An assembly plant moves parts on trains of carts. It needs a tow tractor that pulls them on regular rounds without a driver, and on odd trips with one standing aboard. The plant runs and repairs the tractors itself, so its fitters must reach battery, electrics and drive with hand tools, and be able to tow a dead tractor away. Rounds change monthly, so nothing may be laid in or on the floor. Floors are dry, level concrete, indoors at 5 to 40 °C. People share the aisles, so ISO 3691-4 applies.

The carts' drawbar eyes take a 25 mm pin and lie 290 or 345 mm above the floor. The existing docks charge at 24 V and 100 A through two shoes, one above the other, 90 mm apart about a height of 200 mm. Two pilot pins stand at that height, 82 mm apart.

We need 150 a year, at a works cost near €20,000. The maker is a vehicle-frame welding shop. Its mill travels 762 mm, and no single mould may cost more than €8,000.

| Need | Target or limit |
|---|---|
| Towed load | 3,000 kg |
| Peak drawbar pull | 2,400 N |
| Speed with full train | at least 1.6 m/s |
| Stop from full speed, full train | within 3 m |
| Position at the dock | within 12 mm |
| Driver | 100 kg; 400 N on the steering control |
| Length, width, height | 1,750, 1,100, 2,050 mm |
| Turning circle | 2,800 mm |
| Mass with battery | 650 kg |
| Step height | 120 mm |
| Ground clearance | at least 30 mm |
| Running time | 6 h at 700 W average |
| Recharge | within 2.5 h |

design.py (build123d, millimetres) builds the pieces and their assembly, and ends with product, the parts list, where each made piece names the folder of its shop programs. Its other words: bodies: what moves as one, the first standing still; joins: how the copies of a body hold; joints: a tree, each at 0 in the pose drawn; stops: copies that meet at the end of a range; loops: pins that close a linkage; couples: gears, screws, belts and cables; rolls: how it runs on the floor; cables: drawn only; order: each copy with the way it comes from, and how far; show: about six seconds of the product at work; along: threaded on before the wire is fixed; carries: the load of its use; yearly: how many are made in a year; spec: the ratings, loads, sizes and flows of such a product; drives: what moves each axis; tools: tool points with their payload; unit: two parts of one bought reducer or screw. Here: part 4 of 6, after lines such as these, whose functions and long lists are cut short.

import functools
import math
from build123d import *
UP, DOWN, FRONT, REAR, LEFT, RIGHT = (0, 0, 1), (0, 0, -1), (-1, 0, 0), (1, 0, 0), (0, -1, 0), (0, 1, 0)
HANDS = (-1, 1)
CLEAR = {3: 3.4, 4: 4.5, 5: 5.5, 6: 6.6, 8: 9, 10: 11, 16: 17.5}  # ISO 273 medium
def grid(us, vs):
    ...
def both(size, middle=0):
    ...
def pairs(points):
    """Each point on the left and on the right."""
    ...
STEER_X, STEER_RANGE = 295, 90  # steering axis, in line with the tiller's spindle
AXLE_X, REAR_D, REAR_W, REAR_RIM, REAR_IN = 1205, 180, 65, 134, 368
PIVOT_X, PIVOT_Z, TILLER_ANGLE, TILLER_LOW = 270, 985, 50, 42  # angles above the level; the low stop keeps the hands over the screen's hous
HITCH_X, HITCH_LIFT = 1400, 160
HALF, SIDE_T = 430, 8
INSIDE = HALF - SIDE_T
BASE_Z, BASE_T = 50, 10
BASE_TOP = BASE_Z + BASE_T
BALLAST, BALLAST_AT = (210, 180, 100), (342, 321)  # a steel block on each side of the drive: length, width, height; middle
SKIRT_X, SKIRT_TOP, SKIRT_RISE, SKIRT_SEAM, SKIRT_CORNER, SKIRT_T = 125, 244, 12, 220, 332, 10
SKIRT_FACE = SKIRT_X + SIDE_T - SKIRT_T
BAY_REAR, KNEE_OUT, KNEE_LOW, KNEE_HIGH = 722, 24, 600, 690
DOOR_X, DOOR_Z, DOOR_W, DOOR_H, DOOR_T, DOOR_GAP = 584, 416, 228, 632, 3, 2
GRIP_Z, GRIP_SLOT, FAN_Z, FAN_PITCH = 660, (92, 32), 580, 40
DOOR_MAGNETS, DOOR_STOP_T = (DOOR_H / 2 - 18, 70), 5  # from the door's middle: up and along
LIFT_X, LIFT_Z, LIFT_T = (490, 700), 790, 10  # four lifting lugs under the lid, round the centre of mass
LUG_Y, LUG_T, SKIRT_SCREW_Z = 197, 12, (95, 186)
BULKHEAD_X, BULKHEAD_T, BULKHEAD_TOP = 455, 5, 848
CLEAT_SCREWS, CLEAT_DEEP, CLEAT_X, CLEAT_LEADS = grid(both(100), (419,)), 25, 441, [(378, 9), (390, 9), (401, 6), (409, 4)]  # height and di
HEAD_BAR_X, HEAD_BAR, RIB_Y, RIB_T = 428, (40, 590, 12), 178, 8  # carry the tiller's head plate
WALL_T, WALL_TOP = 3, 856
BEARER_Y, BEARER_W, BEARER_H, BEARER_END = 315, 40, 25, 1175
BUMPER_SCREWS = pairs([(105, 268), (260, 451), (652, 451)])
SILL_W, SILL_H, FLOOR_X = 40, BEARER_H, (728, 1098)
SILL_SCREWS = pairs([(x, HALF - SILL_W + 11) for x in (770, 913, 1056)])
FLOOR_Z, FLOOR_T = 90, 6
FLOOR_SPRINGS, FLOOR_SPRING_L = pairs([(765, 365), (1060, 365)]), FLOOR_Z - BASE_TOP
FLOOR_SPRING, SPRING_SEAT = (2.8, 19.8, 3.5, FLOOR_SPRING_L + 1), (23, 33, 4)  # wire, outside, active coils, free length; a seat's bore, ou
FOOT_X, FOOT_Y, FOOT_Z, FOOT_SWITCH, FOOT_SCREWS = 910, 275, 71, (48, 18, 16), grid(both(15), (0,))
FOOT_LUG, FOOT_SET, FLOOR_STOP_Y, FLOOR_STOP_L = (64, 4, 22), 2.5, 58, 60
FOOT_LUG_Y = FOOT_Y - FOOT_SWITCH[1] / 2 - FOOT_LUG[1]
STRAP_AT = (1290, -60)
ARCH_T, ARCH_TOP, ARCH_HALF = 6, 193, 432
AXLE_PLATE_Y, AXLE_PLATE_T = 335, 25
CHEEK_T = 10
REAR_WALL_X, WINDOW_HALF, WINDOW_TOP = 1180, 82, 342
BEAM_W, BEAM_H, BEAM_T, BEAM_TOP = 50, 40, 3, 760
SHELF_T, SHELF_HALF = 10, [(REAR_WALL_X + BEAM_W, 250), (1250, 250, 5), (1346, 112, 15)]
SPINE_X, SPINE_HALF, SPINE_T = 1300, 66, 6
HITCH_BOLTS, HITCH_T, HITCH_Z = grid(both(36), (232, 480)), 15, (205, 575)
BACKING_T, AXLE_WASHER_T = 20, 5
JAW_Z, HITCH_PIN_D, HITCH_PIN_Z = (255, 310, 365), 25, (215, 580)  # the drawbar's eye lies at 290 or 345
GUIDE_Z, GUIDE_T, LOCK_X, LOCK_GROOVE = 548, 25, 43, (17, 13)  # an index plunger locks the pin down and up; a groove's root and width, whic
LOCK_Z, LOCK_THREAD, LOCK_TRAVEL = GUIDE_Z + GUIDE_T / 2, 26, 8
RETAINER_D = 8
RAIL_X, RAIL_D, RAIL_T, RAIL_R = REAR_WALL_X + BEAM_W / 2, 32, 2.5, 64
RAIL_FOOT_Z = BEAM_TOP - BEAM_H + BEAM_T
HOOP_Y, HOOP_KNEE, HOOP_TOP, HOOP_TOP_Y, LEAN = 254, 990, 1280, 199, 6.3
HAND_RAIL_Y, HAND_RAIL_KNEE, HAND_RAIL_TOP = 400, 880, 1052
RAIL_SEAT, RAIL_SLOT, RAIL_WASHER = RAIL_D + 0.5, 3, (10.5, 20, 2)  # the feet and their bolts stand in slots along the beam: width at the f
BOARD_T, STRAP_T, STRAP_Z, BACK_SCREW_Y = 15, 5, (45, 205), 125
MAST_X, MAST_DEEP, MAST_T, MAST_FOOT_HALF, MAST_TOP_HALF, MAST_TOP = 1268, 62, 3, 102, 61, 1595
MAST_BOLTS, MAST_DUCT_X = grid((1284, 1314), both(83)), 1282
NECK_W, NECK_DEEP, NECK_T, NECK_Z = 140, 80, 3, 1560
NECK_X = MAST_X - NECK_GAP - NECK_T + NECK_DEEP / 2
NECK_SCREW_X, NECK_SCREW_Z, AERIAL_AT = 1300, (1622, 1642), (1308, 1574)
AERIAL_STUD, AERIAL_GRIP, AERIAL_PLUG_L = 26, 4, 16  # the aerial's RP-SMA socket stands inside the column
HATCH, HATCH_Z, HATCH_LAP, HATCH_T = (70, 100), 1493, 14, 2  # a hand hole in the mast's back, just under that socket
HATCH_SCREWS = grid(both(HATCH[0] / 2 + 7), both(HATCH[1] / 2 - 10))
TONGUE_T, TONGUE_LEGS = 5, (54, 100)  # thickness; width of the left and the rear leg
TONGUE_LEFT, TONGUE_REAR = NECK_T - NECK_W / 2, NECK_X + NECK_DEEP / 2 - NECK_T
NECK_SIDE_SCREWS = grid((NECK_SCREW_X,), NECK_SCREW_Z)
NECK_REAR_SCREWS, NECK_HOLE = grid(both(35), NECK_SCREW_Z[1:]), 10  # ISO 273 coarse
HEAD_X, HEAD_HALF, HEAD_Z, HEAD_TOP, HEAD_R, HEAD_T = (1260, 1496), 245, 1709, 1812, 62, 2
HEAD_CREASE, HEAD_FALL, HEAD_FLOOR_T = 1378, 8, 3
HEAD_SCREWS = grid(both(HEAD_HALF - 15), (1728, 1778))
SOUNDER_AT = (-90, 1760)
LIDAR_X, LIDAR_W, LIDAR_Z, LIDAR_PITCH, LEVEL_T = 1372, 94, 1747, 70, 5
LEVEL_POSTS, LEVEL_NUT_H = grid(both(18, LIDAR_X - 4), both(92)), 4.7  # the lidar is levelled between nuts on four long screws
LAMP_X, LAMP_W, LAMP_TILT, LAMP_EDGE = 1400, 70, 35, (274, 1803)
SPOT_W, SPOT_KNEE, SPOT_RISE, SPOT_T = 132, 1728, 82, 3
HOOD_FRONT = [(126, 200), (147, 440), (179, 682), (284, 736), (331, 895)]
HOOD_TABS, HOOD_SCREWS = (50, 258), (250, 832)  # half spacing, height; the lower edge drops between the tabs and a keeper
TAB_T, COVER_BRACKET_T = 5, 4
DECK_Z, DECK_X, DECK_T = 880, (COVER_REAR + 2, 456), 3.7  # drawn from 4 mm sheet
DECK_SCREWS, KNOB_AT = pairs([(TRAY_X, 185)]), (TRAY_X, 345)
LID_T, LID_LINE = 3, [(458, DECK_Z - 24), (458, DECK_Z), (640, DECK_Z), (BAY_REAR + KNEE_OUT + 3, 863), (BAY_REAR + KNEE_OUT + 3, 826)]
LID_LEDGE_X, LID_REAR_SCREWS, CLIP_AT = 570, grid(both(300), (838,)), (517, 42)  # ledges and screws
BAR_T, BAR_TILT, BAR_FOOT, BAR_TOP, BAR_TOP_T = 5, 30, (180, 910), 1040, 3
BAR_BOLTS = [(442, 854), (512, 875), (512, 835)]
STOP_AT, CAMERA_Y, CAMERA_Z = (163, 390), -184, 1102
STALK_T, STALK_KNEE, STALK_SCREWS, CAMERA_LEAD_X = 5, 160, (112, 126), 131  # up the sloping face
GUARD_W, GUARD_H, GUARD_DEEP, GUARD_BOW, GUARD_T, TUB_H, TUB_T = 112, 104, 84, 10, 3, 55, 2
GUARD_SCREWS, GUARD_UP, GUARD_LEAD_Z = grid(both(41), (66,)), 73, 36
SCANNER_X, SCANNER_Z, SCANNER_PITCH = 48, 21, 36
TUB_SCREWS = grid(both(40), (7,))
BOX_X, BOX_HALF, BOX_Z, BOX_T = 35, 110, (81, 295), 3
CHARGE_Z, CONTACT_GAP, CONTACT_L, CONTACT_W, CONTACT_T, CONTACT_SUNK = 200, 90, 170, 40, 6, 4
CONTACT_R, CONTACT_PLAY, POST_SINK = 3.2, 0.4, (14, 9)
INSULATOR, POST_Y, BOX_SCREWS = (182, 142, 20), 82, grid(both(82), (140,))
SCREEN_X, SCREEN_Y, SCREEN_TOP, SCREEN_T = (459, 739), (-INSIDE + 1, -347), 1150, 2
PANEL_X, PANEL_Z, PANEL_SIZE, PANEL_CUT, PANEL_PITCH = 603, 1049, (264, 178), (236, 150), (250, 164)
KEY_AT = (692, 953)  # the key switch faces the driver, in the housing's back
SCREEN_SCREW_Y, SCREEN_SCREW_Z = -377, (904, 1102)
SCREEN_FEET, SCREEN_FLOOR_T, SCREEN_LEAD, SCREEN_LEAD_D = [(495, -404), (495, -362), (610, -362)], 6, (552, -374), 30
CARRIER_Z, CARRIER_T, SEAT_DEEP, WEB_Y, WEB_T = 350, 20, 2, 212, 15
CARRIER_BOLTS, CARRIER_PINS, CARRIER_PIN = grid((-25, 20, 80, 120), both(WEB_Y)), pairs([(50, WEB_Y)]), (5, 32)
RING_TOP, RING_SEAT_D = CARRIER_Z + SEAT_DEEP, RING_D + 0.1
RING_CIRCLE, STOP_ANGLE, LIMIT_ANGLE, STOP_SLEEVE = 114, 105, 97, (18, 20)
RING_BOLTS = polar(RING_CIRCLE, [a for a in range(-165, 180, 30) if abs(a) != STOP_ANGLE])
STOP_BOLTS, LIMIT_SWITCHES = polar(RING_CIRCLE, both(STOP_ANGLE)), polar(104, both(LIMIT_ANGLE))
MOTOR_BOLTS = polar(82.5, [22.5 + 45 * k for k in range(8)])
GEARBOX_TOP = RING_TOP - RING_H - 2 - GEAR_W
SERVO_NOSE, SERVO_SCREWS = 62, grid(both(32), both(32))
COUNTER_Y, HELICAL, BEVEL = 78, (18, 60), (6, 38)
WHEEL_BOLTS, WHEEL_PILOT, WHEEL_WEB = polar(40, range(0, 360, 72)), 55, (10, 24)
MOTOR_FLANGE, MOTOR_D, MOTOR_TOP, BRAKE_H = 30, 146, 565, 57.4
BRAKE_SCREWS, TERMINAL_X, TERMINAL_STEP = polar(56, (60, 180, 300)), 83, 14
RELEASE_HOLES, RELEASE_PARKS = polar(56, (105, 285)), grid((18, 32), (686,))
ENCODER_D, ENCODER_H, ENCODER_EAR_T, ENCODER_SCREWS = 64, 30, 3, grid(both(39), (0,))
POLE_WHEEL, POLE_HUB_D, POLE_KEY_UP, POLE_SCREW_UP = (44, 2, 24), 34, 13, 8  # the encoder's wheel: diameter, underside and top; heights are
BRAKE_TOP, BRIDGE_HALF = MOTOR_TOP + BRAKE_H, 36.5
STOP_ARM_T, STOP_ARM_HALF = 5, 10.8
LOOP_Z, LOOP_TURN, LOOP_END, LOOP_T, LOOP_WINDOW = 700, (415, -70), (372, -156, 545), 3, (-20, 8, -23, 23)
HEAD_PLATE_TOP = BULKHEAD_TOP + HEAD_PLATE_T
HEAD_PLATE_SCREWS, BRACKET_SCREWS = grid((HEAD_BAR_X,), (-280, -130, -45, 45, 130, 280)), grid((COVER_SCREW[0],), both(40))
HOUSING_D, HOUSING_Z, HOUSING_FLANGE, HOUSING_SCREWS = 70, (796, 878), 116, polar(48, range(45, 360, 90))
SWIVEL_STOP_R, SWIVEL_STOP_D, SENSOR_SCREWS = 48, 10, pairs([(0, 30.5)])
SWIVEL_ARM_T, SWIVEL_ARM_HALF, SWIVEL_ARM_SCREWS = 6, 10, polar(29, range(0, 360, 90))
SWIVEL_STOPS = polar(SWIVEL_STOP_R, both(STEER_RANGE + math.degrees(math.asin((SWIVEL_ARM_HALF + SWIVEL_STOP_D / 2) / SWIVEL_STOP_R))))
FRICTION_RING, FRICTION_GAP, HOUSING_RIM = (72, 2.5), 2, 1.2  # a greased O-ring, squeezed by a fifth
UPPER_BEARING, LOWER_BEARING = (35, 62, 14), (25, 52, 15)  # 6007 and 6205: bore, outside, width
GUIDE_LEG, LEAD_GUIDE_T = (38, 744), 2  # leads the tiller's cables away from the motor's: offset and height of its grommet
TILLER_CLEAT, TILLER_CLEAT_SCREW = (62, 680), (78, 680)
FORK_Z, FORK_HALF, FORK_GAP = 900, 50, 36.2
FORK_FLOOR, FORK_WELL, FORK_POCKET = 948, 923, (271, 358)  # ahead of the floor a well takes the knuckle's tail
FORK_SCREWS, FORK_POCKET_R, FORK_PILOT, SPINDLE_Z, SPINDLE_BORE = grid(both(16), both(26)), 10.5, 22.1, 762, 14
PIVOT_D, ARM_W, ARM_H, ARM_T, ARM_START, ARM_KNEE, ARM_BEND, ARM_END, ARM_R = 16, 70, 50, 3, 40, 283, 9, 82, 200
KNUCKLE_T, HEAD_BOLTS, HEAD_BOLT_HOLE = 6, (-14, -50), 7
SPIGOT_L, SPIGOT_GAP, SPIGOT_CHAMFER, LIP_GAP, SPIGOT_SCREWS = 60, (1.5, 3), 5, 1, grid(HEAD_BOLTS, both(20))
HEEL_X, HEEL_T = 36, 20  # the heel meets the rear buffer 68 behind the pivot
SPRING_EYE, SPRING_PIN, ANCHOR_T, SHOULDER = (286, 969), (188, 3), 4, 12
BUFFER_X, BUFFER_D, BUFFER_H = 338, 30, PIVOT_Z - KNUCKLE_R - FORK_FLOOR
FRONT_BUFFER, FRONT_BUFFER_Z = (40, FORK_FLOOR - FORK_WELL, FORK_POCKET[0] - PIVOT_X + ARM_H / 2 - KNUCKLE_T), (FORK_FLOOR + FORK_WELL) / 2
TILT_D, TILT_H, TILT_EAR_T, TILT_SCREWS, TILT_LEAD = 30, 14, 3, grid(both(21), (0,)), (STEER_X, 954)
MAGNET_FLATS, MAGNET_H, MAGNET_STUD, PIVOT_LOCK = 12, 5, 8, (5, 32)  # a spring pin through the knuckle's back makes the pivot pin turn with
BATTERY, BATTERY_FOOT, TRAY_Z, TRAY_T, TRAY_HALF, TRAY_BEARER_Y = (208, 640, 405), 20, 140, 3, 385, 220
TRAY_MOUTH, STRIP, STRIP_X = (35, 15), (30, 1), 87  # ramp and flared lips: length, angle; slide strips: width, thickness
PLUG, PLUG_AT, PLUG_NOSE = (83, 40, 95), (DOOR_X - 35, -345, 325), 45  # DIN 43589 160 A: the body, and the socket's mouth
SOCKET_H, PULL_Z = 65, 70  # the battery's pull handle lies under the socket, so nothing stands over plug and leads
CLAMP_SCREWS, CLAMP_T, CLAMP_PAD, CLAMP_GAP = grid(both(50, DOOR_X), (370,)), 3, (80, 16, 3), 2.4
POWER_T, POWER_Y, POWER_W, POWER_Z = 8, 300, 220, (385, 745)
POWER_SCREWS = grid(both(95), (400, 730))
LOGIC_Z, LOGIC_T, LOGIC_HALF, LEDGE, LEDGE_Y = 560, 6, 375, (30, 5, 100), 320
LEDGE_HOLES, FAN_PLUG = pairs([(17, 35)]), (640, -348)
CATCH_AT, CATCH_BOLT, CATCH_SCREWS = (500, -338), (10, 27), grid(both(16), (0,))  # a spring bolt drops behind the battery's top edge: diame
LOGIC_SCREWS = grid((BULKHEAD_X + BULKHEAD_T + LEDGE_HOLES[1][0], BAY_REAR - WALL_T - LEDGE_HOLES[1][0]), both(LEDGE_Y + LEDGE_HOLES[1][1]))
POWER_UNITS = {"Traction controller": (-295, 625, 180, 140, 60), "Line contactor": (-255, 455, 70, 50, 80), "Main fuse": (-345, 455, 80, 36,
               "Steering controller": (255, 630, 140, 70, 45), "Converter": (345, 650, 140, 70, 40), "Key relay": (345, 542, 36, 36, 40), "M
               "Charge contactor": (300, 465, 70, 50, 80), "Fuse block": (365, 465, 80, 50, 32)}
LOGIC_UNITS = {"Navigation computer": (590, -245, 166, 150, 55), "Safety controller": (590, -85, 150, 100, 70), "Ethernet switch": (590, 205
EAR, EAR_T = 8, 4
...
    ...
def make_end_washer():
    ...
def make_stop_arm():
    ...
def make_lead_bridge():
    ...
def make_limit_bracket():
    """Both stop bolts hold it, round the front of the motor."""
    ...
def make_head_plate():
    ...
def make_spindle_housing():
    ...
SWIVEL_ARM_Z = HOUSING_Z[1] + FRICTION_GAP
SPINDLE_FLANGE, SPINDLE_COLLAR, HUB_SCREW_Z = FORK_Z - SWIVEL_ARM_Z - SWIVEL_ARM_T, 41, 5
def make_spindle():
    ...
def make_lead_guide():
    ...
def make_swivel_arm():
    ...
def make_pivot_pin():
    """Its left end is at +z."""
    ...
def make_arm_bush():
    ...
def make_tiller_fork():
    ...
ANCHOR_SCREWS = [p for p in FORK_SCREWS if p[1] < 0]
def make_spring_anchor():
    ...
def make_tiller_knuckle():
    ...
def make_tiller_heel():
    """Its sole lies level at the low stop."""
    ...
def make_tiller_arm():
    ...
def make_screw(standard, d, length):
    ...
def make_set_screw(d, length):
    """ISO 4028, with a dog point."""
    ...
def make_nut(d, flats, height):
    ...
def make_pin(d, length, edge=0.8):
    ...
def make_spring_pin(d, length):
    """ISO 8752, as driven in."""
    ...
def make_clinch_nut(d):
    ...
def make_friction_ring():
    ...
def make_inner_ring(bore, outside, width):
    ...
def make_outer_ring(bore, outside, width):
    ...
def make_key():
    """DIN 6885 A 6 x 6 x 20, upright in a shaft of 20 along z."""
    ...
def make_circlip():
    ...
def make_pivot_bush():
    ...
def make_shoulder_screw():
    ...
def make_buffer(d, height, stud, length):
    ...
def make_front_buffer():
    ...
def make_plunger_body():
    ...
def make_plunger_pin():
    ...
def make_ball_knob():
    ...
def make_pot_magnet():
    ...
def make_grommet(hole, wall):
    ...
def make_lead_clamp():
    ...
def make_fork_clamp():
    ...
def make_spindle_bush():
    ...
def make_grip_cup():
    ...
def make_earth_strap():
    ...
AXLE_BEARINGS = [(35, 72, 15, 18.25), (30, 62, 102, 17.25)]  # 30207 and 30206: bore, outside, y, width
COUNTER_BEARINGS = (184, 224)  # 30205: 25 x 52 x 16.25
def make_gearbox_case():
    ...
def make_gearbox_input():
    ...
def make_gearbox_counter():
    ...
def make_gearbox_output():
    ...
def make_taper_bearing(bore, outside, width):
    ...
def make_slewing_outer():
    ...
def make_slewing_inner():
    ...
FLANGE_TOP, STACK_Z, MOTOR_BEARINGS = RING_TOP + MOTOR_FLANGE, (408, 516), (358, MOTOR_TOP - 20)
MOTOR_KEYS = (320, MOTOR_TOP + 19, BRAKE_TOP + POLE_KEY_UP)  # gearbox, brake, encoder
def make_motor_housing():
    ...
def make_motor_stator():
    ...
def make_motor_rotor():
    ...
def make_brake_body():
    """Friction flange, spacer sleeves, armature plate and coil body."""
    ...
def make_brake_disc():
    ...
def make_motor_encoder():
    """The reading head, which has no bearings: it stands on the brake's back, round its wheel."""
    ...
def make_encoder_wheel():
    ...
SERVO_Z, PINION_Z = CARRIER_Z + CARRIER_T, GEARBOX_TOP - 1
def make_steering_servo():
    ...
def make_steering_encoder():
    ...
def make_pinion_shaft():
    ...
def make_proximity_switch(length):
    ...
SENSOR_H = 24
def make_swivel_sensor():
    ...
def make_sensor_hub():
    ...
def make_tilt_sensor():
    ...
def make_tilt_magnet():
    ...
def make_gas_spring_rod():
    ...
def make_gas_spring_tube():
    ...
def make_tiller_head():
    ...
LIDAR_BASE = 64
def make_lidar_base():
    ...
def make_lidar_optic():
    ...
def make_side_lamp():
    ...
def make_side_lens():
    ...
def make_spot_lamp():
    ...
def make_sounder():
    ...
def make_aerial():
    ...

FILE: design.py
def make_aerial_plug():
    """Angled; its nut's mouth is at z = 0, and the lead leaves along x."""
    with BuildPart() as plug:
        with BuildSketch():
            RegularPolygon(4, 6, major_radius=False)
        extrude(amount=AERIAL_PLUG_L / 2)
        block(*both(4), *both(4), AERIAL_PLUG_L / 2, AERIAL_PLUG_L)
        posts(6.5, 0, 14, [(0, AERIAL_PLUG_L - 4)], across())
        bores(Plane.XY, 6, [(0, 0)], AERIAL_GRIP)
    return plug.part


def make_stop_body():
    with BuildPart() as body:
        turned([(0, -44), (10.5, -44), (10.5, -12), (11, -12), (11, 0), (12, 0), (12, 14), (0, 14)])
    return body.part


def make_stop_head():
    with BuildPart() as head:
        turned([(0, 14), (16, 14, 2), (16, 25, 5), (9, 25), (8, 24), (0, 24)])
    return head.part


def make_push_button():
    with BuildPart() as button:
        turned([(0, -32), (8, -32), (8, -16), (9.5, -16), (9.5, 0), (11.5, 0), (10.5, 2), (8, 2), (8, 0.5), (6, 0.5), (6, 2), (0, 2)])
    return button.part


def make_selector():
    with BuildPart() as selector:
        turned([(0, -36), (10, -36), (10, -14), (11, -14), (11, 0), (13, 0), (12, 7, 2), (0, 7)])
        with BuildSketch(level(7)):
            RectangleRounded(7, 23, 3)
        extrude(amount=10)
    return selector.part


def make_key_switch():
    """With its key in."""
    with BuildPart() as switch:
        turned([(0, -36), (10, -36), (10, -14), (11, -14), (11, 0), (14, 0), (14, 6, 2), (8, 6), (8, 9), (0, 9)])
        with BuildSketch(across()):
            Outline([(-4, 8), (4, 8), (4, 14), (10, 16, 3), (10, 32, 6), (-10, 32, 6), (-10, 16, 3), (-4, 14)])
            holes(4, [(0, 27)])
        extrude(amount=1.2, both=True)
    return switch.part


def make_touchscreen():
    with BuildPart() as screen:
        with BuildSketch():
            RectangleRounded(*PANEL_SIZE, 4)
        extrude(amount=7)
        block(*both(PANEL_CUT[0] / 2 - 2), *both(PANEL_CUT[1] / 2 - 2), -34, 0)
        block(*both(110.5), *both(69.5), 6, 7, Mode.SUBTRACT)
        bores(Plane.XY, 4, grid(both(PANEL_PITCH[0] / 2), both(PANEL_PITCH[1] / 2)), 5.5)
    return screen.part


def make_screen_glass():
    with BuildPart() as glass:
        block(*both(109), *both(68), 6, 7)
    return glass.part


def make_document_clip():
    with BuildPart() as clip:
        for z, length, width in ((0, 58, 104), (11, 36, 84)):
            with BuildSketch(level(z)):
                RectangleRounded(length, width, 3)
        loft(ruled=True)
        with BuildSketch(level(11)):
            Outline([(-20, 14), (-20, 38), (2, 26)])
            with Locations((0, -28)):
                Circle(4)
        extrude(amount=-6, mode=Mode.SUBTRACT)
    return clip.part


KNOB_Z = 878


def make_disconnect():
    with BuildPart() as switch:
        block(*both(30), *both(34), -78, 0)
        posts(10, -92, -78, pairs([(0, 18)]))
        posts(12, 0, KNOB_Z - BULKHEAD_TOP)
        posts(8, KNOB_Z - BULKHEAD_TOP, KNOB_Z - BULKHEAD_TOP + 10)
        bores(Plane.XY, 5, pairs([(0, 24)]), 11)
    return switch.part


def make_disconnect_knob():
    with BuildPart() as knob:
        turned([(4, 0), (10, 0), (12, 6), (30, 8, 2), (28, 21, 12), (0, 23), (0, 12), (4, 12)])
    return knob.part


def make_fan():
    with BuildPart() as fan:
        with BuildSketch():
            RectangleRounded(50, 50, 4)
            holes(47, [(0, 0)])
            holes(4, grid(both(FAN_PITCH / 2), both(FAN_PITCH / 2)))
            Circle(13)
            with PolarLocations(18, 7):
                Rectangle(16, 2, rotation=35)
        extrude(amount=-15)
    return fan.part


def make_fan_plug():
    with BuildPart() as plug:
        block(*both(15), *both(7), 0, 10)
    return plug.part


def make_foot_switch():
    length, width, height = FOOT_SWITCH
    with BuildPart() as switch:
        block(*both(length / 2), *both(width / 2), *both(height / 2))
        posts(8, height / 2, FLOOR_Z - FOOT_Z)
        bores(side(), 4, FOOT_SCREWS, width)
    return switch.part


JUNCTION = (1400, 150, HEAD_Z + HEAD_FLOOR_T)


def make_lamp_junction():
    with BuildPart() as junction:
        with BuildSketch():
            RectangleRounded(60, 30, 3)
        extrude(amount=18)
    return junction.part


# Battery and electrical units

def make_battery():
    length, width, height = BATTERY
    (wide, thick, _), x, y, z = PLUG, PLUG_AT[0] - DOOR_X, PLUG_AT[1], PLUG_AT[2] - BATTERY_Z
    with BuildPart() as battery:
        with BuildSketch():
            RectangleRounded(length, width, 6)
        extrude(amount=height)
        block(*both(85), *both(width / 2 + 22), 0, BATTERY_FOOT)
        block(*both(wide / 2, x), y - thick / 2, -width / 2, z - SOCKET_H, z)  # socket
        block(*both(wide / 2 - 4, x), *both(thick / 2 - 4, y), z - PLUG_NOSE - 1, z, Mode.SUBTRACT)
        with BuildSketch(Plane((0, -width / 2, PULL_Z), REAR, UP)):  # pull handle
            panel(-60, 60, -36, 10, 10)
            panel(-50, 50, -26, 10, 3, Mode.SUBTRACT)
        extrude(amount=10)
        with BuildSketch(level(height - 24)):  # the lid's seam
            Rectangle(length + 2, width + 2)
            RectangleRounded(length - 3, width - 3, 5, mode=Mode.SUBTRACT)
        extrude(amount=2, mode=Mode.SUBTRACT)
    return battery.part


def make_battery_catch():
    """Its bevel faces the door, so the battery lifts the bolt on its way in."""
    d, reach = CATCH_BOLT
    with BuildPart() as catch:
        with BuildSketch():
            SlotCenterToCenter(2 * CATCH_SCREWS[1][0], 14)
            holes(CLEAR[4], CATCH_SCREWS)
        extrude(amount=EAR_T)
        posts(18, 0, 30)
        posts(d, -reach, 34)
        posts(20, 34, 44)
        with BuildSketch(across()):
            Outline([(d / 2 - 1, -reach - 1), (-d / 2 - 1, 13 - reach), (-d / 2 - 1, -reach - 1)])
        extrude(amount=d, both=True, mode=Mode.SUBTRACT)
    return catch.part


def make_battery_plug():
    wide, thick, length = PLUG
    with BuildPart() as plug:
        with BuildSketch():
            RectangleRounded(wide, thick, 5)
        extrude(amount=length)
        block(*both(wide / 2 - 3.98), *both(thick / 2 - 3.98), -PLUG_NOSE, 0)
        with BuildSketch(level(length - 35)):  # handle
            panel(-40, 40, -thick / 2 - 34, 0, 10)
            panel(-32, 32, -thick / 2 - 26, 0, 4, Mode.SUBTRACT)
        extrude(amount=12)
    return plug.part


def unit_case(name, fins=0):
    """A case on a base with screw ears."""
    length, width, height = UNIT_SIZE[name]
    with BuildSketch() as base:
        RectangleRounded(length + 4 * EAR, width, 4)
        holes(CLEAR[5], ears(name))
    extrude(base.sketch, EAR_T)
    with BuildSketch() as case:
        RectangleRounded(length, width, 5)
    extrude(case.sketch, height)
    for k in range(fins):
        block(-length / 2, length / 2 - 45, *both(2.5, (k - (fins - 1) / 2) * 10), height - 8, height, Mode.SUBTRACT)


SAFETY_PORTS = ["brake in", "line", "swivel", "tilt", "brake out", "angle", "tiller", "main", "speed", "left scanner", "steering", "charge",
                "traction", "left stop", "right stop", "right scanner", "panel", "computer", "board", "supply", "left foot", "right foot", "net", "key"]
# Terminals and sockets on each unit's top: along, across, diameter
PORTS = {"Traction controller": {"B+": (-65, -52, 10), "B-": (-65, -26, 10), "U": (10, 52, 10), "V": (-15, 52, 10), "W": (-40, 52, 10), "encoder": (60, 50, 12), "brake": (35, 52, 12), "bus": (70, 0, 16),
                                 "key": (-65, 20, 8)},
         "Main contactor": {"in": (18, 0, 10), "out": (-18, 0, 10), "coil and mirror": (0, -17, 8)},
         "Line contactor": {"in": (-18, 0, 10), "out": (18, 0, 10), "coil and mirror": (0, 17, 8)},
         "Main fuse": {"in": (25, 0, 10), "out": (-25, 0, 10)},
         "Steering controller": {"supply": (-55, 15, 10), "motor": (-20, -20, 12), "angle": (-50, -20, 10), "left": (5, -22, 6), "right": (20, -22, 6), "bus": (55, 0, 12)},
         "Converter": {"in": (-55, 0, 10), "out": (55, 0, 10)},
         "Key relay": {"in": (-9, 8, 10), "out": (9, 8, 10), "key": (-11, -9, 6), "wake": (0, -9, 6), "return": (11, -9, 6)},
         "Charge contactor": {"in": (-18, 0, 10), "out": (18, 0, 10), "coil": (0, 17, 6), "mirror": (0, -17, 6)},
         "Fuse block": {"in": (-28, -14, 10), "return": (-28, 14, 10), "steering": (28, -14, 8), "converter": (28, 14, 8), "key": (-8, -14, 6), "plates": (10, -14, 6), "sense": (0, 14, 6)},
         "Navigation computer": {"screen": (70, -55, 12), "camera": (70, -20, 12), "net": (70, 15, 12), "supply": (70, 50, 10), "bus": (50, 62, 10)},
         "Safety controller": {name: (x, y, 10) for name, (x, y) in zip(SAFETY_PORTS, grid(range(-62, 64, 25), range(-36, 37, 24)))},
         "Ethernet switch": {f"X{k + 1}": (x, 0, 12) for k, x in enumerate(range(-60, 61, 24))},
         "Wi-Fi client": {"net": (-35, 0, 12), "aerial": (35, 0, 7)}}
PORT_H = 10


def make_unit(name, fins=0):
    with BuildPart() as unit:
        unit_case(name, fins)
        for x, y, d in PORTS[name].values():
            posts(d, UNIT_SIZE[name][2] - 8, UNIT_SIZE[name][2] + PORT_H, [(x, y)])
    return unit.part


# Screws: standard, thread, length, places

def at(plane, points):
    place = plane.location if isinstance(plane, Plane) else plane
    return [place * Pos(*p) for p in points]


def facing(way, points):
    return [spot(p, way) for p in points]


def under(z, points):
    return facing(DOWN, [(*p, z) for p in points])


def ahead(x, points):
    return facing(FRONT, [(x, *p) for p in points])


def flanks(half, points):
    """Stations and heights on the left, then on the right."""
    return [spot((x, hand * half, z), (0, hand, 0)) for hand in HANDS for x, z in points]


def within(places, inner):
    return [place * p for place in places for p in inner]


CAP, BUTTON, SUNK, HEX = "ISO4762", "ISO7380", "ISO10642", "ISO4017"
RAIL_FEET = pairs([(RAIL_X, HOOP_Y), (RAIL_X, HAND_RAIL_Y)])
MAGNETS = at(DOOR * Pos(0, 0, -SIDE_T), grid(both(DOOR_MAGNETS[1]), both(DOOR_MAGNETS[0])))
FAN = DOOR * Pos(0, FAN_Z - DOOR_Z, -DOOR_T)
SCREEN = Plane((0, SCREEN_Y[0], 0), REAR, LEFT)
STOPS = at(level(BAR_TOP), pairs([STOP_AT]))
STOP_SEAT = SERVO_Z + STOP_SLEEVE[1]
ARM_BOLTS = [MOTOR_BOLTS[0], MOTOR_BOLTS[-1]]
PCB = Pos(*PCB_AT, LOGIC_Z + LOGIC_T + PCB_POST)
TRAY_TOP, CONTACT_FACE = TRAY_Z + TRAY_T, CONTACT_T - CONTACT_SUNK
BATTERY_Z, BUFFER_SEAT = TRAY_TOP + STRIP[1], spot((FORK_POCKET[0], 0, FRONT_BUFFER_Z), FRONT, LEFT)
TILT_SENSOR = spot((PIVOT_X, FORK_HALF, PIVOT_Z), RIGHT, REAR)
TONGUE_NUTS = [*[spot((x, TONGUE_LEFT + TONGUE_T, z), RIGHT, REAR) for x, z in NECK_SIDE_SCREWS], *[spot((TONGUE_REAR - TONGUE_T, y, z), FRONT, LEFT) for y, z in NECK_REAR_SCREWS]]
AERIAL_PLUG, MAST_HATCH = spot((AERIAL_AT[0], AERIAL_STUD - AERIAL_GRIP - NECK_W / 2, AERIAL_AT[1]), RIGHT, DOWN), Pos(MAST_X + MAST_DEEP, 0, HATCH_Z)
KEY_SWITCH = spot((KEY_AT[0], SCREEN_Y[1], KEY_AT[1]), RIGHT, REAR)
LOCK = spot((HITCH_X + LOCK_X, 0, LOCK_Z), REAR, UP)
BOX_POST = SKIRT_FACE - BOX_T - BOX_X - INSULATOR[2]
TERMINALS = [CHARGER * spot((*p, -CONTACT_SUNK), DOWN, (0, -p[1], 0)) for p in CONTACTS]
LEAD_CLAMPS = [DRIVE * Pos(0, 0, LOOP_Z), Location(LOOP_END, 180)]
SCREWS = {
    "Bumper screw": (SUNK, 8, 25, under(BASE_Z, BUMPER_SCREWS)),
    "Sill screw": (SUNK, 8, 35, at(level(BASE_TOP + SILL_H), SILL_SCREWS)),
    "Strap screw": (BUTTON, 6, 12, under(BASE_Z - 2, [STRAP_AT])),
    "Skirt screw": (SUNK, 10, 20, ahead(SKIRT_FACE, grid(both(LUG_Y), SKIRT_SCREW_Z))),
    "Hitch bolt": (HEX, 16, 40, at(across(SPINE_X + HITCH_T), HITCH_BOLTS)),
    "Cap screw": (SUNK, 6, 16, within(HUBS, at(level(CAP_Z + 6), CAP_SCREWS))),
    "Axle bolt": (HEX, 10, 20, within(HUBS, under(AXLE_PLATE_Y - REAR_IN - AXLE_WASHER_T, [(0, 0)]))),
    "Rail bolt": (CAP, 10, 20, under(BEAM_TOP - BEAM_H - RAIL_WASHER[2], RAIL_FEET)),
    "Backrest screw": ("WOOD", 5, 18, at(BACKREST * across(STRAP_T).location, grid(both(BACK_SCREW_Y), STRAP_Z))),
    "Mast bolt": (CAP, 8, 20, under(BEAM_TOP - SHELF_T, MAST_BOLTS)),
    "Neck screw": (BUTTON, 8, 16, [*[spot((x, -NECK_W / 2, z), LEFT) for x, z in NECK_SIDE_SCREWS], *[spot((NECK_X + NECK_DEEP / 2, y, z), REAR) for y, z in NECK_REAR_SCREWS]]),
    "Hatch screw": (BUTTON, 4, 8, at(MAST_HATCH * across(HATCH_T).location, HATCH_SCREWS)),
    "Head cover screw": (BUTTON, 4, 8, at(across(HEAD_X[1] + HEAD_T), HEAD_SCREWS)),
    "Post screw": (BUTTON, 5, 50, under(HEAD_Z, LEVEL_POSTS)),
    "Lidar screw": (CAP, 5, 12, under(LIDAR_Z - LEVEL_T, grid(both(LIDAR_PITCH / 2, LIDAR_X), both(LIDAR_PITCH / 2)))),
    "Side lamp screw": (BUTTON, 5, 8, within(SIDE_LAMPS, [LAMP * spot((hand * LAMP_W / 2, *LAMP_PIVOT), (hand, 0, 0)) for hand in HANDS])),
    "Spot lamp screw": (BUTTON, 5, 10, within([SPOT_LAMP.location], under(-SPOT_T, SPOT_SCREWS))),

    "Wheel bolt": (HEX, 10, 25, at(WHEEL * Pos(0, 0, WHEEL_WEB[1]), WHEEL_BOLTS)),
    "Motor bolt": (CAP, 8, 100, at(DRIVE * Pos(0, 0, FLANGE_TOP), MOTOR_BOLTS[1:-1])),
    "Stop arm bolt": (CAP, 8, 100, at(DRIVE * Pos(0, 0, FLANGE_TOP + STOP_ARM_T), ARM_BOLTS)),
    "Brake screw": (CAP, 6, 70, [DRIVE * Pos(x, y, BRAKE_TOP + LOOP_T * (x > 0)) for x, y in BRAKE_SCREWS]),
    "Encoder screw": (CAP, 4, 10, at(DRIVE * Pos(0, 0, BRAKE_TOP + ENCODER_EAR_T), ENCODER_SCREWS)),
    "Release screw": (HEX, 5, 40, at(DRIVE * side(-BRIDGE_HALF - LOOP_T).location, RELEASE_PARKS)),
    "Ring bolt": (CAP, 8, 40, at(DRIVE * Pos(0, 0, SERVO_Z), RING_BOLTS)),
    "Carrier bolt": (CAP, 8, 35, at(DRIVE * Pos(0, 0, SERVO_Z), CARRIER_BOLTS)),
    "Stop bolt": (CAP, 8, 65, at(DRIVE * Pos(0, 0, STOP_SEAT + 4), STOP_BOLTS)),
    "Servo screw": (CAP, 6, 25, within(PINIONS, at(level(SERVO_Z + 10), SERVO_SCREWS))),
    "Pinion screw": (CAP, 6, 16, within(PINIONS, under(PINION_Z - 3, [(0, 0)]))),
    "Head plate screw": (SUNK, 8, 25, at(level(HEAD_PLATE_TOP), HEAD_PLATE_SCREWS)),
    "Housing screw": (CAP, 8, 25, within([DRIVE], under(BULKHEAD_TOP, HOUSING_SCREWS))),
    "Swivel arm screw": (SUNK, 6, 20, at(DRIVE * Pos(0, 0, FORK_Z), SWIVEL_ARM_SCREWS)),
    "Sensor screw": (CAP, 4, 35, within([DRIVE], under(HOUSING_Z[0] - SENSOR_H - LEAD_GUIDE_T, SENSOR_SCREWS))),
    "Fork screw": (CAP, 8, 60, at(DRIVE * Pos(0, 0, FORK_FLOOR), [p for p in FORK_SCREWS if p not in ANCHOR_SCREWS])),
    "Anchor screw": (CAP, 8, 65, at(DRIVE * Pos(0, 0, FORK_FLOOR + ANCHOR_T), ANCHOR_SCREWS)),
    "Tilt sensor screw": (CAP, 4, 12, at(TILT_SENSOR * Pos(0, 0, TILT_EAR_T), TILT_SCREWS)),
    "Buffer screw": (CAP, 5, 12, [BUFFER_SEAT * Pos(0, 0, 5)]),
    "Tiller head screw": (BUTTON, 6, 16, within([TILLER_HEAD], under(-ARM_H / 2, SPIGOT_SCREWS) + at(side(-ARM_W / 2), grid(HEAD_BOLTS, (0,))))),
    "Disconnect screw": (SUNK, 5, 16, at(level(HEAD_PLATE_TOP), grid(KNOB_AT[:1], both(24, KNOB_AT[1])))),
    "Bracket screw": (CAP, 5, 12, under(BULKHEAD_TOP - COVER_BRACKET_T, BRACKET_SCREWS)),
    "Hood screw": (BUTTON, 5, 10, at(hood_face(HOOD_SCREWS[1]), grid(both(HOOD_SCREWS[0]), (0,)))),
    "Cover screw": (SUNK, 4, 8, [face.location for face in COVER_SIDES]),
    "Deck screw": (BUTTON, 5, 10, at(level(HEAD_PLATE_TOP + DECK_T), DECK_SCREWS)),
    "Lid screw": (BUTTON, 5, 10, at(across(LID_LINE[-1][0]), LID_REAR_SCREWS)),
    "Crossbar bolt": (HEX, 8, 14, flanks(HALF + BAR_T, BAR_BOLTS)),
    "Stalk screw": (SUNK, 5, 10, at(BAR, grid((-CAMERA_Y,), STALK_SCREWS))),
    "Camera screw": (BUTTON, 3, 10, at(across(CAMERA_X + STALK_T), grid((CAMERA_Y,), both(12, CAMERA_Z)))),
    "Guard screw": (BUTTON, 5, 10, within(GUARDS, at(across(GUARD_T), GUARD_SCREWS))),
    "Tub screw": (SUNK, 3, 8, within(GUARDS, ahead(0, TUB_SCREWS))),
    "Scanner screw": (BUTTON, 4, 10, within(GUARDS, under(SCANNER_Z - GUARD_T, grid((SCANNER_X,), both(SCANNER_PITCH / 2))))),
    "Box screw": (CAP, 6, 12, ahead(SKIRT_FACE - BOX_T, BOX_SCREWS)),
    "Insulator screw": (CAP, 6, 20, at(CHARGER * Pos(0, 0, 1.6 - POST_SINK[1]), grid(both(POST_Y), (0,)))),
    "Contact screw": (SUNK, 6, 20, at(CHARGER * Pos(0, 0, CONTACT_FACE), CONTACT_SCREWS)),
    "Terminal screw": (SUNK, 6, 40, at(CHARGER * Pos(0, 0, CONTACT_FACE), CONTACTS)),
    "Pilot screw": (SUNK, 4, 20, at(CHARGER * Pos(0, 0, CONTACT_FACE), PILOT_SCREWS)),
    "Pilot terminal screw": (SUNK, 4, 30, at(CHARGER * Pos(0, 0, CONTACT_FACE), PILOT_TERMINALS)),
    "Screen foot screw": (BUTTON, 5, 8, under(DECK_Z - LID_T, SCREEN_FEET)),
    "Touchscreen screw": (BUTTON, 4, 6, within([SCREEN.location], under(-SCREEN_T, PANEL_SCREWS))),
    "Screen back screw": (BUTTON, 4, 8, ahead(SCREEN_X[0], grid((SCREEN_SCREW_Y,), SCREEN_SCREW_Z)) + at(across(SCREEN_X[1]), grid((SCREEN_SCREW_Y,), SCREEN_SCREW_Z))),
    "Magnet screw": (SUNK, 4, 10, within(MAGNETS, [Pos(0, 0, SIDE_T - DOOR_T)])),
    "Fan screw": (BUTTON, 4, 12, at(FAN * Pos(0, 0, DOOR_T), grid(both(FAN_PITCH / 2), both(FAN_PITCH / 2)))),
    "Clamp screw": (HEX, 6, 12, at(level(TRAY_TOP + CLAMP_T), [(x, hand * y) for hand in HANDS for x, y in CLAMP_SCREWS])),
    "Panel screw": (CAP, 5, 16, ahead(BULKHEAD_X - POWER_T, [(hand * POWER_Y + y, z) for hand in HANDS for y, z in POWER_SCREWS])),
    "Cleat screw": (CAP, 5, 30, ahead(BULKHEAD_X - CLEAT_DEEP, [*CLEAT_SCREWS, TILLER_CLEAT_SCREW])),
    "Shelf screw": (CAP, 5, 12, at(level(LOGIC_Z + LOGIC_T), LOGIC_SCREWS)),
    "Catch screw": (BUTTON, 4, 8, at(Pos(*CATCH_AT, LOGIC_Z + LOGIC_T + EAR_T), CATCH_SCREWS)),
    "Power unit screw": (BUTTON, 5, 10, unit_screws(POWER_UNITS)),
    "Logic unit screw": (BUTTON, 5, 10, unit_screws(LOGIC_UNITS)),
    "Board screw": (CAP, 3, 6, at(PCB * Pos(0, 0, 1.6), PCB_HOLES)),
    "Foot switch screw": (BUTTON, 4, 16, [spot((FOOT_X + u, hand * FOOT_LUG_Y, FOOT_Z), (0, -hand, 0)) for hand in HANDS for u, _ in FOOT_SCREWS]),
}


def screws(name):
    return [place * make_screw(*SCREWS[name][:3]) for place in SCREWS[name][3]]


if __name__ == "__main__":
    assembly = Compound(children=[
        Pos(0, 0, BASE_Z) * make_base_plate(),  # Base plate-1
        Pos() * make_left_side_plate(),  # Left side plate-1
        Pos() * make_right_side_plate(),  # Right side plate-1
        *[Location((SKIRT_X + SIDE_T + LUG_T / 2, hand * LUG_Y, 0), 90 - 90 * hand) * make_skirt_lug() for hand in HANDS],  # Skirt lug
        Pos(BULKHEAD_X, 0, 0) * make_bulkhead(),  # Bulkhead-1
        Pos(HEAD_BAR_X, 0, HEAD_BAR_Z) * make_head_bar(),  # Head bar-1
        *[Pos(0, y, 0) * make_bulkhead_rib() for y in both(RIB_Y)],  # Bulkhead rib
        Pos(*LOOP_END) * make_lead_bracket(),  # Lead bracket-1
        Pos(BAY_REAR, 0, 0) * make_bay_wall(),  # Bay wall-1
        *[place * make_clinch_nut(5) for place in ahead(BAY_REAR + KNEE_OUT - WALL_T, LID_REAR_SCREWS)],  # Lid nut
        *[spot((LID_LEDGE_X, hand * INSIDE, DECK_Z - LID_T), DOWN, (0, -hand, 0)) * make_lid_ledge() for hand in HANDS],  # Lid ledge
        *[Location((x, hand * INSIDE, LIFT_Z), 90 + 90 * hand) * make_lifting_lug() for hand in HANDS for x in LIFT_X],  # Lifting lug
        *[Pos(FOOT_X, y, BASE_TOP) * make_floor_stop() for y in both(FLOOR_STOP_Y)],  # Floor stop
        *[Pos(BULKHEAD_X + BULKHEAD_T, y, BASE_TOP) * make_floor_bearer() for y in both(BEARER_Y)],  # Floor bearer
        *[Pos(DOOR_X, y, (BASE_TOP + TRAY_Z) / 2) * make_tray_bearer() for y in both(TRAY_BEARER_Y)],  # Tray bearer
        Pos(DOOR_X, 0, TRAY_Z) * make_battery_tray(),  # Battery tray-1
        *[place * make_clinch_nut(6) for place in under(TRAY_Z, pairs(CLAMP_SCREWS))],  # Tray nut
        *[Pos(x, 0, TRAY_Z) * make_slide_strip() for x in both(STRIP_X, DOOR_X)],  # Slide strip
        *[spot((x, y, LOGIC_Z), DOWN, way) * make_ledge() for x, way in ((BULKHEAD_X + BULKHEAD_T, REAR), (BAY_REAR - WALL_T, FRONT)) for y in both(LEDGE_Y)],  # Ledge
        *[DOOR * Location((0, 0, -SIDE_T), turn) * make_door_stop() for turn in (0, 180)],  # Door stop
        DRIVE * Pos(0, 0, CARRIER_Z) * make_drive_carrier(),  # Drive carrier-1
        *[Pos(0, y, 0) * make_carrier_web() for y in both(WEB_Y)],  # Carrier web
        *[Pos(BALLAST_AT[0], y, BASE_TOP) * make_ballast() for y in both(BALLAST_AT[1])],  # Ballast
        *[place * make_spring_pin(*CARRIER_PIN) for place in within([DRIVE], under(SERVO_Z, CARRIER_PINS))],  # Carrier pin
        Pos() * make_axle_housing(),  # Axle housing-1
        *[Pos(0, y, 0) * make_axle_plate() for y in both(AXLE_PLATE_Y + AXLE_PLATE_T / 2)],  # Axle plate
        *[Pos(0, y, 0) * make_rear_cheek() for y in both(HALF - CHEEK_T / 2)],  # Rear cheek
        Pos(REAR_WALL_X, 0, 0) * make_rear_wall(),  # Rear wall-1
        Pos(RAIL_X, 0, BEAM_TOP - BEAM_H / 2) * make_rear_beam(),  # Rear beam-1
        *[Pos(REAR_WALL_X + BEAM_W, y, ARCH_TOP) * make_rear_panel() for y in both((HALF - CHEEK_T + SPINE_HALF) / 2)],  # Rear panel
        Pos() * make_spine(),  # Spine-1
        *[Pos(SPINE_X - SPINE_T, 0, z) * make_hitch_backing() for _, z in HITCH_BOLTS[:2]],  # Hitch backing
        Pos(0, 0, BEAM_TOP) * make_mast_shelf(),  # Mast shelf-1
        Pos(0, 0, BASE_TOP) * make_bumper(),  # Bumper-1
        Pos(SKIRT_FACE, 0, 0) * make_skirt_plate(),  # Skirt plate-1
        *[Pos(0, y, 0) * make_hood_tab() for y in both(HOOD_TABS[0])],  # Hood tab
        Pos(on_line(HOOD_FRONT, SKIRT_TOP)[0] - 0.3, 0, 0) * make_hood_keeper(),  # Hood keeper-1
        *[Location((sum(FLOOR_X) / 2, hand * (HALF - SILL_W / 2), BASE_TOP), 90 - 90 * hand) * make_sill() for hand in HANDS],  # Sill
        Pos(0, 0, FLOOR_Z) * make_floor(),  # Floor-1
        *[place * make_spring_seat() for z in (BASE_TOP, FLOOR_Z - SPRING_SEAT[2]) for place in at(level(z), FLOOR_SPRINGS)],  # Spring seat
        *[place * make_floor_spring() for place in at(level(BASE_TOP), FLOOR_SPRINGS)],  # Floor spring
        *[Pos(FOOT_X, y, BASE_TOP) * make_switch_lug() for y in both(FOOT_LUG_Y + FOOT_LUG[1] / 2)],  # Switch lug
        *[Pos(FOOT_X, y, FOOT_Z) * make_foot_switch() for y in both(FOOT_Y)],  # Foot switch
        Pos(*STRAP_AT, BASE_Z) * make_earth_strap(),  # Earth strap-1
        DOOR * make_door(),  # Door-1
        *[place * make_pot_magnet() for place in MAGNETS],  # Door magnet
        FAN * make_fan(),  # Fan-1
        Pos(*FAN_PLUG, LOGIC_Z + LOGIC_T) * make_fan_plug(),  # Fan plug-1
        DOOR * Pos(0, GRIP_Z - DOOR_Z, -DOOR_T) * make_grip_cup(),  # Grip cup-1

        Pos(SPINE_X, 0, 0) * make_hitch_plate(),  # Hitch plate-1
        *[Pos(HITCH_X, 0, z) * make_hitch_jaw() for z in JAW_Z],  # Hitch jaw
        Pos(HITCH_X, 0, GUIDE_Z) * make_hitch_guide(),  # Hitch guide-1
        LOCK * make_plunger_body(),  # Plunger body-1
        LOCK * make_plunger_pin(),  # Plunger pin-1
        Pos(HITCH_X, 0, HITCH_PIN_Z[0]) * make_hitch_pin(),  # Hitch pin-1
        spot((HITCH_X, 25, JAW_Z[2] + HITCH_T + RETAINER_D / 2), LEFT) * make_spring_pin(RETAINER_D, 50),  # Retainer pin-1
        Pos(HITCH_X, 0, HITCH_PIN_Z[1]) * make_ball_knob(),  # Ball knob-1
        *[place * make_stub_axle() for place in HUBS],  # Stub axle
        *[place * make_axle_washer() for place in within(HUBS, under(AXLE_PLATE_Y - REAR_IN, [(0, 0)]))],  # Axle washer
        *[place * make_rear_hub() for place in HUBS],  # Rear hub
        *[hub * Pos(0, 0, REAR_W / 2) * make_rear_tyre() for hub in HUBS],  # Rear tyre
        *[hub * Pos(0, 0, z) * make_inner_ring(30, 62, 16) for hub in HUBS for z in WHEEL_BEARINGS],  # Wheel bearing inner
        *[hub * Pos(0, 0, z) * make_outer_ring(30, 62, 16) for hub in HUBS for z in WHEEL_BEARINGS],  # Wheel bearing outer
        *[hub * Pos(0, 0, WHEEL_BEARINGS[0] + 16) * make_bearing_spacer() for hub in HUBS],  # Bearing spacer
        *[hub * Pos(0, 0, CAP_Z) * make_wheel_cap() for hub in HUBS],  # Wheel cap

        Pos() * make_hoop(),  # Hoop-1
        Pos() * make_left_hand_rail(),  # Left hand rail-1
        Pos() * make_right_hand_rail(),  # Right hand rail-1
        *[place * make_rail_plug() for place in at(level(RAIL_FOOT_Z), RAIL_FEET)],  # Rail plug
        *[place * make_ring(*RAIL_WASHER) for place in under(BEAM_TOP - BEAM_H, RAIL_FEET)],  # Rail washer
        BACKREST * make_backrest_frame(),  # Backrest frame-1
        BACKREST * make_backrest_board(),  # Backrest board-1
        BACKREST * make_backrest(),  # Backrest-1
        Pos(MAST_X, 0, BEAM_TOP) * make_mast_column(),  # Mast column-1
        Pos(MAST_X + MAST_DEEP, 0, BEAM_TOP) * make_mast_back(),  # Mast back-1
        Pos(0, 0, BEAM_TOP) * make_mast_foot(),  # Mast foot-1
        Pos(0, 0, MAST_TOP) * make_mast_tongue(),  # Mast tongue-1
        *[place * make_nut(8, 14, 6.5) for place in TONGUE_NUTS],  # Tongue nut
        Pos(NECK_X, 0, NECK_Z) * make_neck(),  # Neck-1
        Pos(0, 0, HEAD_Z) * make_head_floor(),  # Head floor-1
        Pos(0, 0, HEAD_Z) * make_head_band(),  # Head band-1
        Pos(0, 0, HEAD_TOP) * make_head_roof(),  # Head roof-1
        Pos(HEAD_X[1], 0, 0) * make_head_cover(),  # Head cover-1
        *[place * make_clinch_nut(4) for place in ahead(HEAD_X[1] - HEAD_T, HEAD_SCREWS)],  # Head nut
        *[Pos(*p, z) * make_nut(5, 8, LEVEL_NUT_H) for z in (HEAD_Z + HEAD_FLOOR_T, LIDAR_Z - LEVEL_T - LEVEL_NUT_H, LIDAR_Z) for p in LEVEL_POSTS],  # Levelling nut
        Pos(LIDAR_X, 0, LIDAR_Z) * make_levelling_plate(),  # Levelling plate-1
        Pos(LIDAR_X, 0, LIDAR_Z) * make_lidar_base(),  # Lidar base-1
        Pos(LIDAR_X, 0, LIDAR_Z + LIDAR_BASE) * make_lidar_optic(),  # Lidar optic-1
        *[place * make_lamp_hood() for place in within(SIDE_LAMPS, [LAMP])],  # Lamp hood
        *[place * make_side_lamp() for place in within(SIDE_LAMPS, [LAMP])],  # Side lamp
        *[place * make_side_lens() for place in within(SIDE_LAMPS, [LAMP])],  # Side lens
        Pos(*JUNCTION) * make_lamp_junction(),  # Lamp junction-1
        Pos() * make_spot_bracket(),  # Spot bracket-1
        SPOT_LAMP.location * make_spot_lamp(),  # Spot lamp-1
        spot((HEAD_X[0] + HEAD_T, *SOUNDER_AT), REAR) * make_sounder(),  # Sounder-1
        spot((AERIAL_AT[0], -NECK_W / 2, AERIAL_AT[1]), LEFT, REAR) * make_aerial(),  # Aerial-1
        AERIAL_PLUG * make_aerial_plug(),  # Aerial plug-1
        MAST_HATCH * make_mast_hatch(),  # Mast hatch-1
        *screws("Hatch screw"),  # Hatch screw

        DRIVE * make_gearbox_case(),  # Gearbox case-1
        DRIVE * make_gearbox_input(),  # Gearbox input-1
        DRIVE * Pos(0, COUNTER_Y, 0) * make_gearbox_counter(),  # Gearbox counter-1
        WHEEL * make_gearbox_output(),  # Gearbox output-1
        DRIVE * Pos(0, 0, 290) * make_ring(30.06, 62, 16, 0.5),  # Input bearing-1
        *[DRIVE * Pos(0, COUNTER_Y, z) * make_taper_bearing(25, 52, 16.25) for z in COUNTER_BEARINGS],  # Counter bearing
        WHEEL * Pos(0, 0, -sum(AXLE_BEARINGS[0][2:])) * make_taper_bearing(35, 72, AXLE_BEARINGS[0][3]),  # Inner axle bearing-1
        WHEEL * Pos(0, 0, -sum(AXLE_BEARINGS[1][2:])) * make_taper_bearing(30, 62, AXLE_BEARINGS[1][3]),  # Outer axle bearing-1
        WHEEL * Pos(0, 0, -14.5) * make_ring(44.96, 65, 9, 0.5),  # Axle seal-1
        WHEEL * make_drive_wheel(),  # Drive wheel-1
        WHEEL * make_drive_tyre(),  # Drive tyre-1
        DRIVE * Pos(0, 0, GEARBOX_TOP) * make_steering_gear(),  # Steering gear-1
        DRIVE * Pos(0, 0, RING_TOP) * make_slewing_outer(),  # Slewing outer-1
        DRIVE * Pos(0, 0, RING_TOP) * make_slewing_inner(),  # Slewing inner-1
        DRIVE * make_motor_housing(),  # Motor housing-1
        DRIVE * make_motor_stator(),  # Motor stator-1
        DRIVE * make_motor_rotor(),  # Motor rotor-1
        *[DRIVE * Pos(0, 0, z) * make_inner_ring(25, 52, 15) for z in MOTOR_BEARINGS],  # Motor bearing inner
        *[DRIVE * Pos(0, 0, z) * make_outer_ring(25, 52, 15) for z in MOTOR_BEARINGS],  # Motor bearing outer

        *[DRIVE * Pos(0, 0, z) * make_key() for z in MOTOR_KEYS],  # Motor key
        DRIVE * Pos(0, 0, MOTOR_TOP) * make_brake_body(),  # Brake body-1
        DRIVE * Pos(0, 0, MOTOR_TOP) * make_brake_disc(),  # Brake disc-1
        *screws("Release screw"),  # Release screw
        DRIVE * Pos(0, 0, BRAKE_TOP) * make_motor_encoder(),  # Motor encoder-1
        DRIVE * Pos(0, 0, BRAKE_TOP) * make_encoder_wheel(),  # Encoder wheel-1
        DRIVE * spot((-SHAFT_D / 2 - 6, 0, BRAKE_TOP + POLE_SCREW_UP), FRONT) * make_set_screw(4, 8),  # Encoder wheel screw-1
        *screws("Encoder screw"),  # Encoder screw
        DRIVE * make_lead_bridge(),  # Lead bridge-1
        *[place * make_lead_clamp() for place in LEAD_CLAMPS],  # Lead clamp
        DRIVE * Pos(0, 0, FLANGE_TOP) * make_stop_arm(),  # Stop arm-1
        *[place * make_ring(8.4, *STOP_SLEEVE, 0.5) for place in at(DRIVE * Pos(0, 0, SERVO_Z), STOP_BOLTS)],  # Stop sleeve
        DRIVE * Pos(0, 0, STOP_SEAT) * make_limit_bracket(),  # Limit bracket-1
        *[place * make_proximity_switch(34) for place in at(DRIVE * Pos(0, 0, FLANGE_TOP + STOP_ARM_T + 1), LIMIT_SWITCHES)],  # Limit switch
        *[place * make_nut(8, 13, 4) for place in at(DRIVE * Pos(0, 0, STOP_SEAT + 4), LIMIT_SWITCHES)],  # Limit nut
        PINIONS[0] * make_steering_servo(),  # Steering servo-1
        PINIONS[0] * make_pinion_shaft(),  # Servo shaft-1
        PINIONS[1] * make_steering_encoder(),  # Steering encoder-1
        PINIONS[1] * make_pinion_shaft(),  # Encoder shaft-1
        *[place * make_pinion() for place in within(PINIONS, [Pos(0, 0, PINION_Z)])],  # Pinion
        *[place * make_key() for place in within(PINIONS, [Pos(0, 0, PINION_Z + PINION_W / 2)])],  # Pinion key
        *[place * make_end_washer() for place in within(PINIONS, [Pos(0, 0, PINION_Z)])],  # End washer

        Pos(0, 0, BULKHEAD_TOP) * make_head_plate(),  # Head plate-1
        *[Pos(0, y, 0) * make_hood_bracket() for y in both(HOOD_SCREWS[0])],  # Hood bracket
        DRIVE * make_spindle_housing(),  # Spindle housing-1
        DRIVE * make_spindle(),  # Spindle-1
        DRIVE * Pos(0, 0, HOUSING_Z[0]) * make_inner_ring(*LOWER_BEARING),  # Spindle bearing inner-1
        DRIVE * Pos(0, 0, HOUSING_Z[0]) * make_outer_ring(*LOWER_BEARING),  # Spindle bearing outer-1
        DRIVE * Pos(0, 0, HOUSING_Z[1] - UPPER_BEARING[2]) * make_inner_ring(*UPPER_BEARING),  # Top bearing inner-1
        DRIVE * Pos(0, 0, HOUSING_Z[1] - UPPER_BEARING[2]) * make_outer_ring(*UPPER_BEARING),  # Top bearing outer-1
        DRIVE * Pos(0, 0, HOUSING_Z[0] - 1.2) * make_circlip(),  # Circlip-1
        *[place * make_spring_pin(SWIVEL_STOP_D, 30) for place in at(DRIVE * Pos(0, 0, HEAD_PLATE_TOP), SWIVEL_STOPS)],  # Swivel stop
        DRIVE * Pos(0, 0, SWIVEL_ARM_Z) * make_swivel_arm(),  # Swivel arm-1
        DRIVE * Pos(0, 0, HOUSING_Z[1] + FRICTION_GAP / 2) * make_friction_ring(),  # Friction ring-1
        DRIVE * Pos(0, 0, HOUSING_Z[0]) * make_swivel_sensor(),  # Swivel sensor-1
        DRIVE * Pos(0, 0, SPINDLE_Z) * make_sensor_hub(),  # Sensor hub-1
        DRIVE * spot((18.5, 0, SPINDLE_Z + HUB_SCREW_Z), REAR) * make_set_screw(4, 8),  # Hub screw-1
        DRIVE * Pos(0, 0, HOUSING_Z[0] - SENSOR_H) * make_lead_guide(),  # Lead guide-1
        spot((STEER_X, GUIDE_LEG[0] + LEAD_GUIDE_T, GUIDE_LEG[1]), RIGHT) * make_grommet(16, LEAD_GUIDE_T),  # Guide grommet-1
        Pos() * make_tiller_fork(),  # Tiller fork-1
        DRIVE * make_fork_clamp(),  # Fork clamp-1
        DRIVE * Pos(0, 0, SPINDLE_Z) * make_spindle_bush(),  # Spindle bush-1
        *[spot((PIVOT_X, hand * FORK_GAP, PIVOT_Z), (0, -hand, 0)) * make_pivot_bush() for hand in HANDS],  # Pivot bush
        ARM * spot((0, 0, 0), LEFT, UP) * make_pivot_pin(),  # Pivot pin-1
        ARM * Pos(0, 0, ARM_H / 2 - PIVOT_LOCK[1]) * make_spring_pin(*PIVOT_LOCK),  # Pivot lock pin-1
        BUFFER_SEAT * make_front_buffer(),  # Front buffer-1
        Pos(BUFFER_X, 0, FORK_FLOOR) * make_buffer(BUFFER_D, BUFFER_H, 6, 12),  # Rear buffer-1
        TILT_SENSOR * make_tilt_sensor(),  # Tilt sensor-1
        TILT_SENSOR * make_tilt_magnet(),  # Tilt magnet-1
        *screws("Tilt sensor screw"),  # Tilt sensor screw
        Pos() * make_spring_anchor(),  # Spring anchor-1
        spot((SPRING_EYE[0], -SHOULDER / 2, SPRING_EYE[1]), RIGHT) * make_shoulder_screw(),  # Shoulder screw-1
        spot((SPRING_EYE[0], -SHOULDER / 2 - ANCHOR_T, SPRING_EYE[1]), LEFT, REAR) * make_nut(6, 10, 5.2),  # Shoulder nut-1
        SPRING * make_gas_spring_rod(),  # Gas spring rod-1
        SPRING * make_gas_spring_tube(),  # Gas spring tube-1
        ARM * spot((SPRING_PIN[0], ARM_W / 2, SPRING_PIN[1]), LEFT, UP) * make_pin(8, ARM_W),  # Spring pin-1
        *[ARM * spot((SPRING_PIN[0], hand * ARM_W / 2, SPRING_PIN[1]), (0, -hand, 0)) * make_arm_bush() for hand in HANDS],  # Arm bush
        ARM * make_tiller_knuckle(),  # Tiller knuckle-1
        ARM * Pos(HEEL_X, 0, -ARM_H / 2) * make_tiller_heel(),  # Tiller heel-1
        ARM * make_tiller_arm(),  # Tiller arm-1
        TILLER_HEAD * make_tiller_head(),  # Tiller head-1
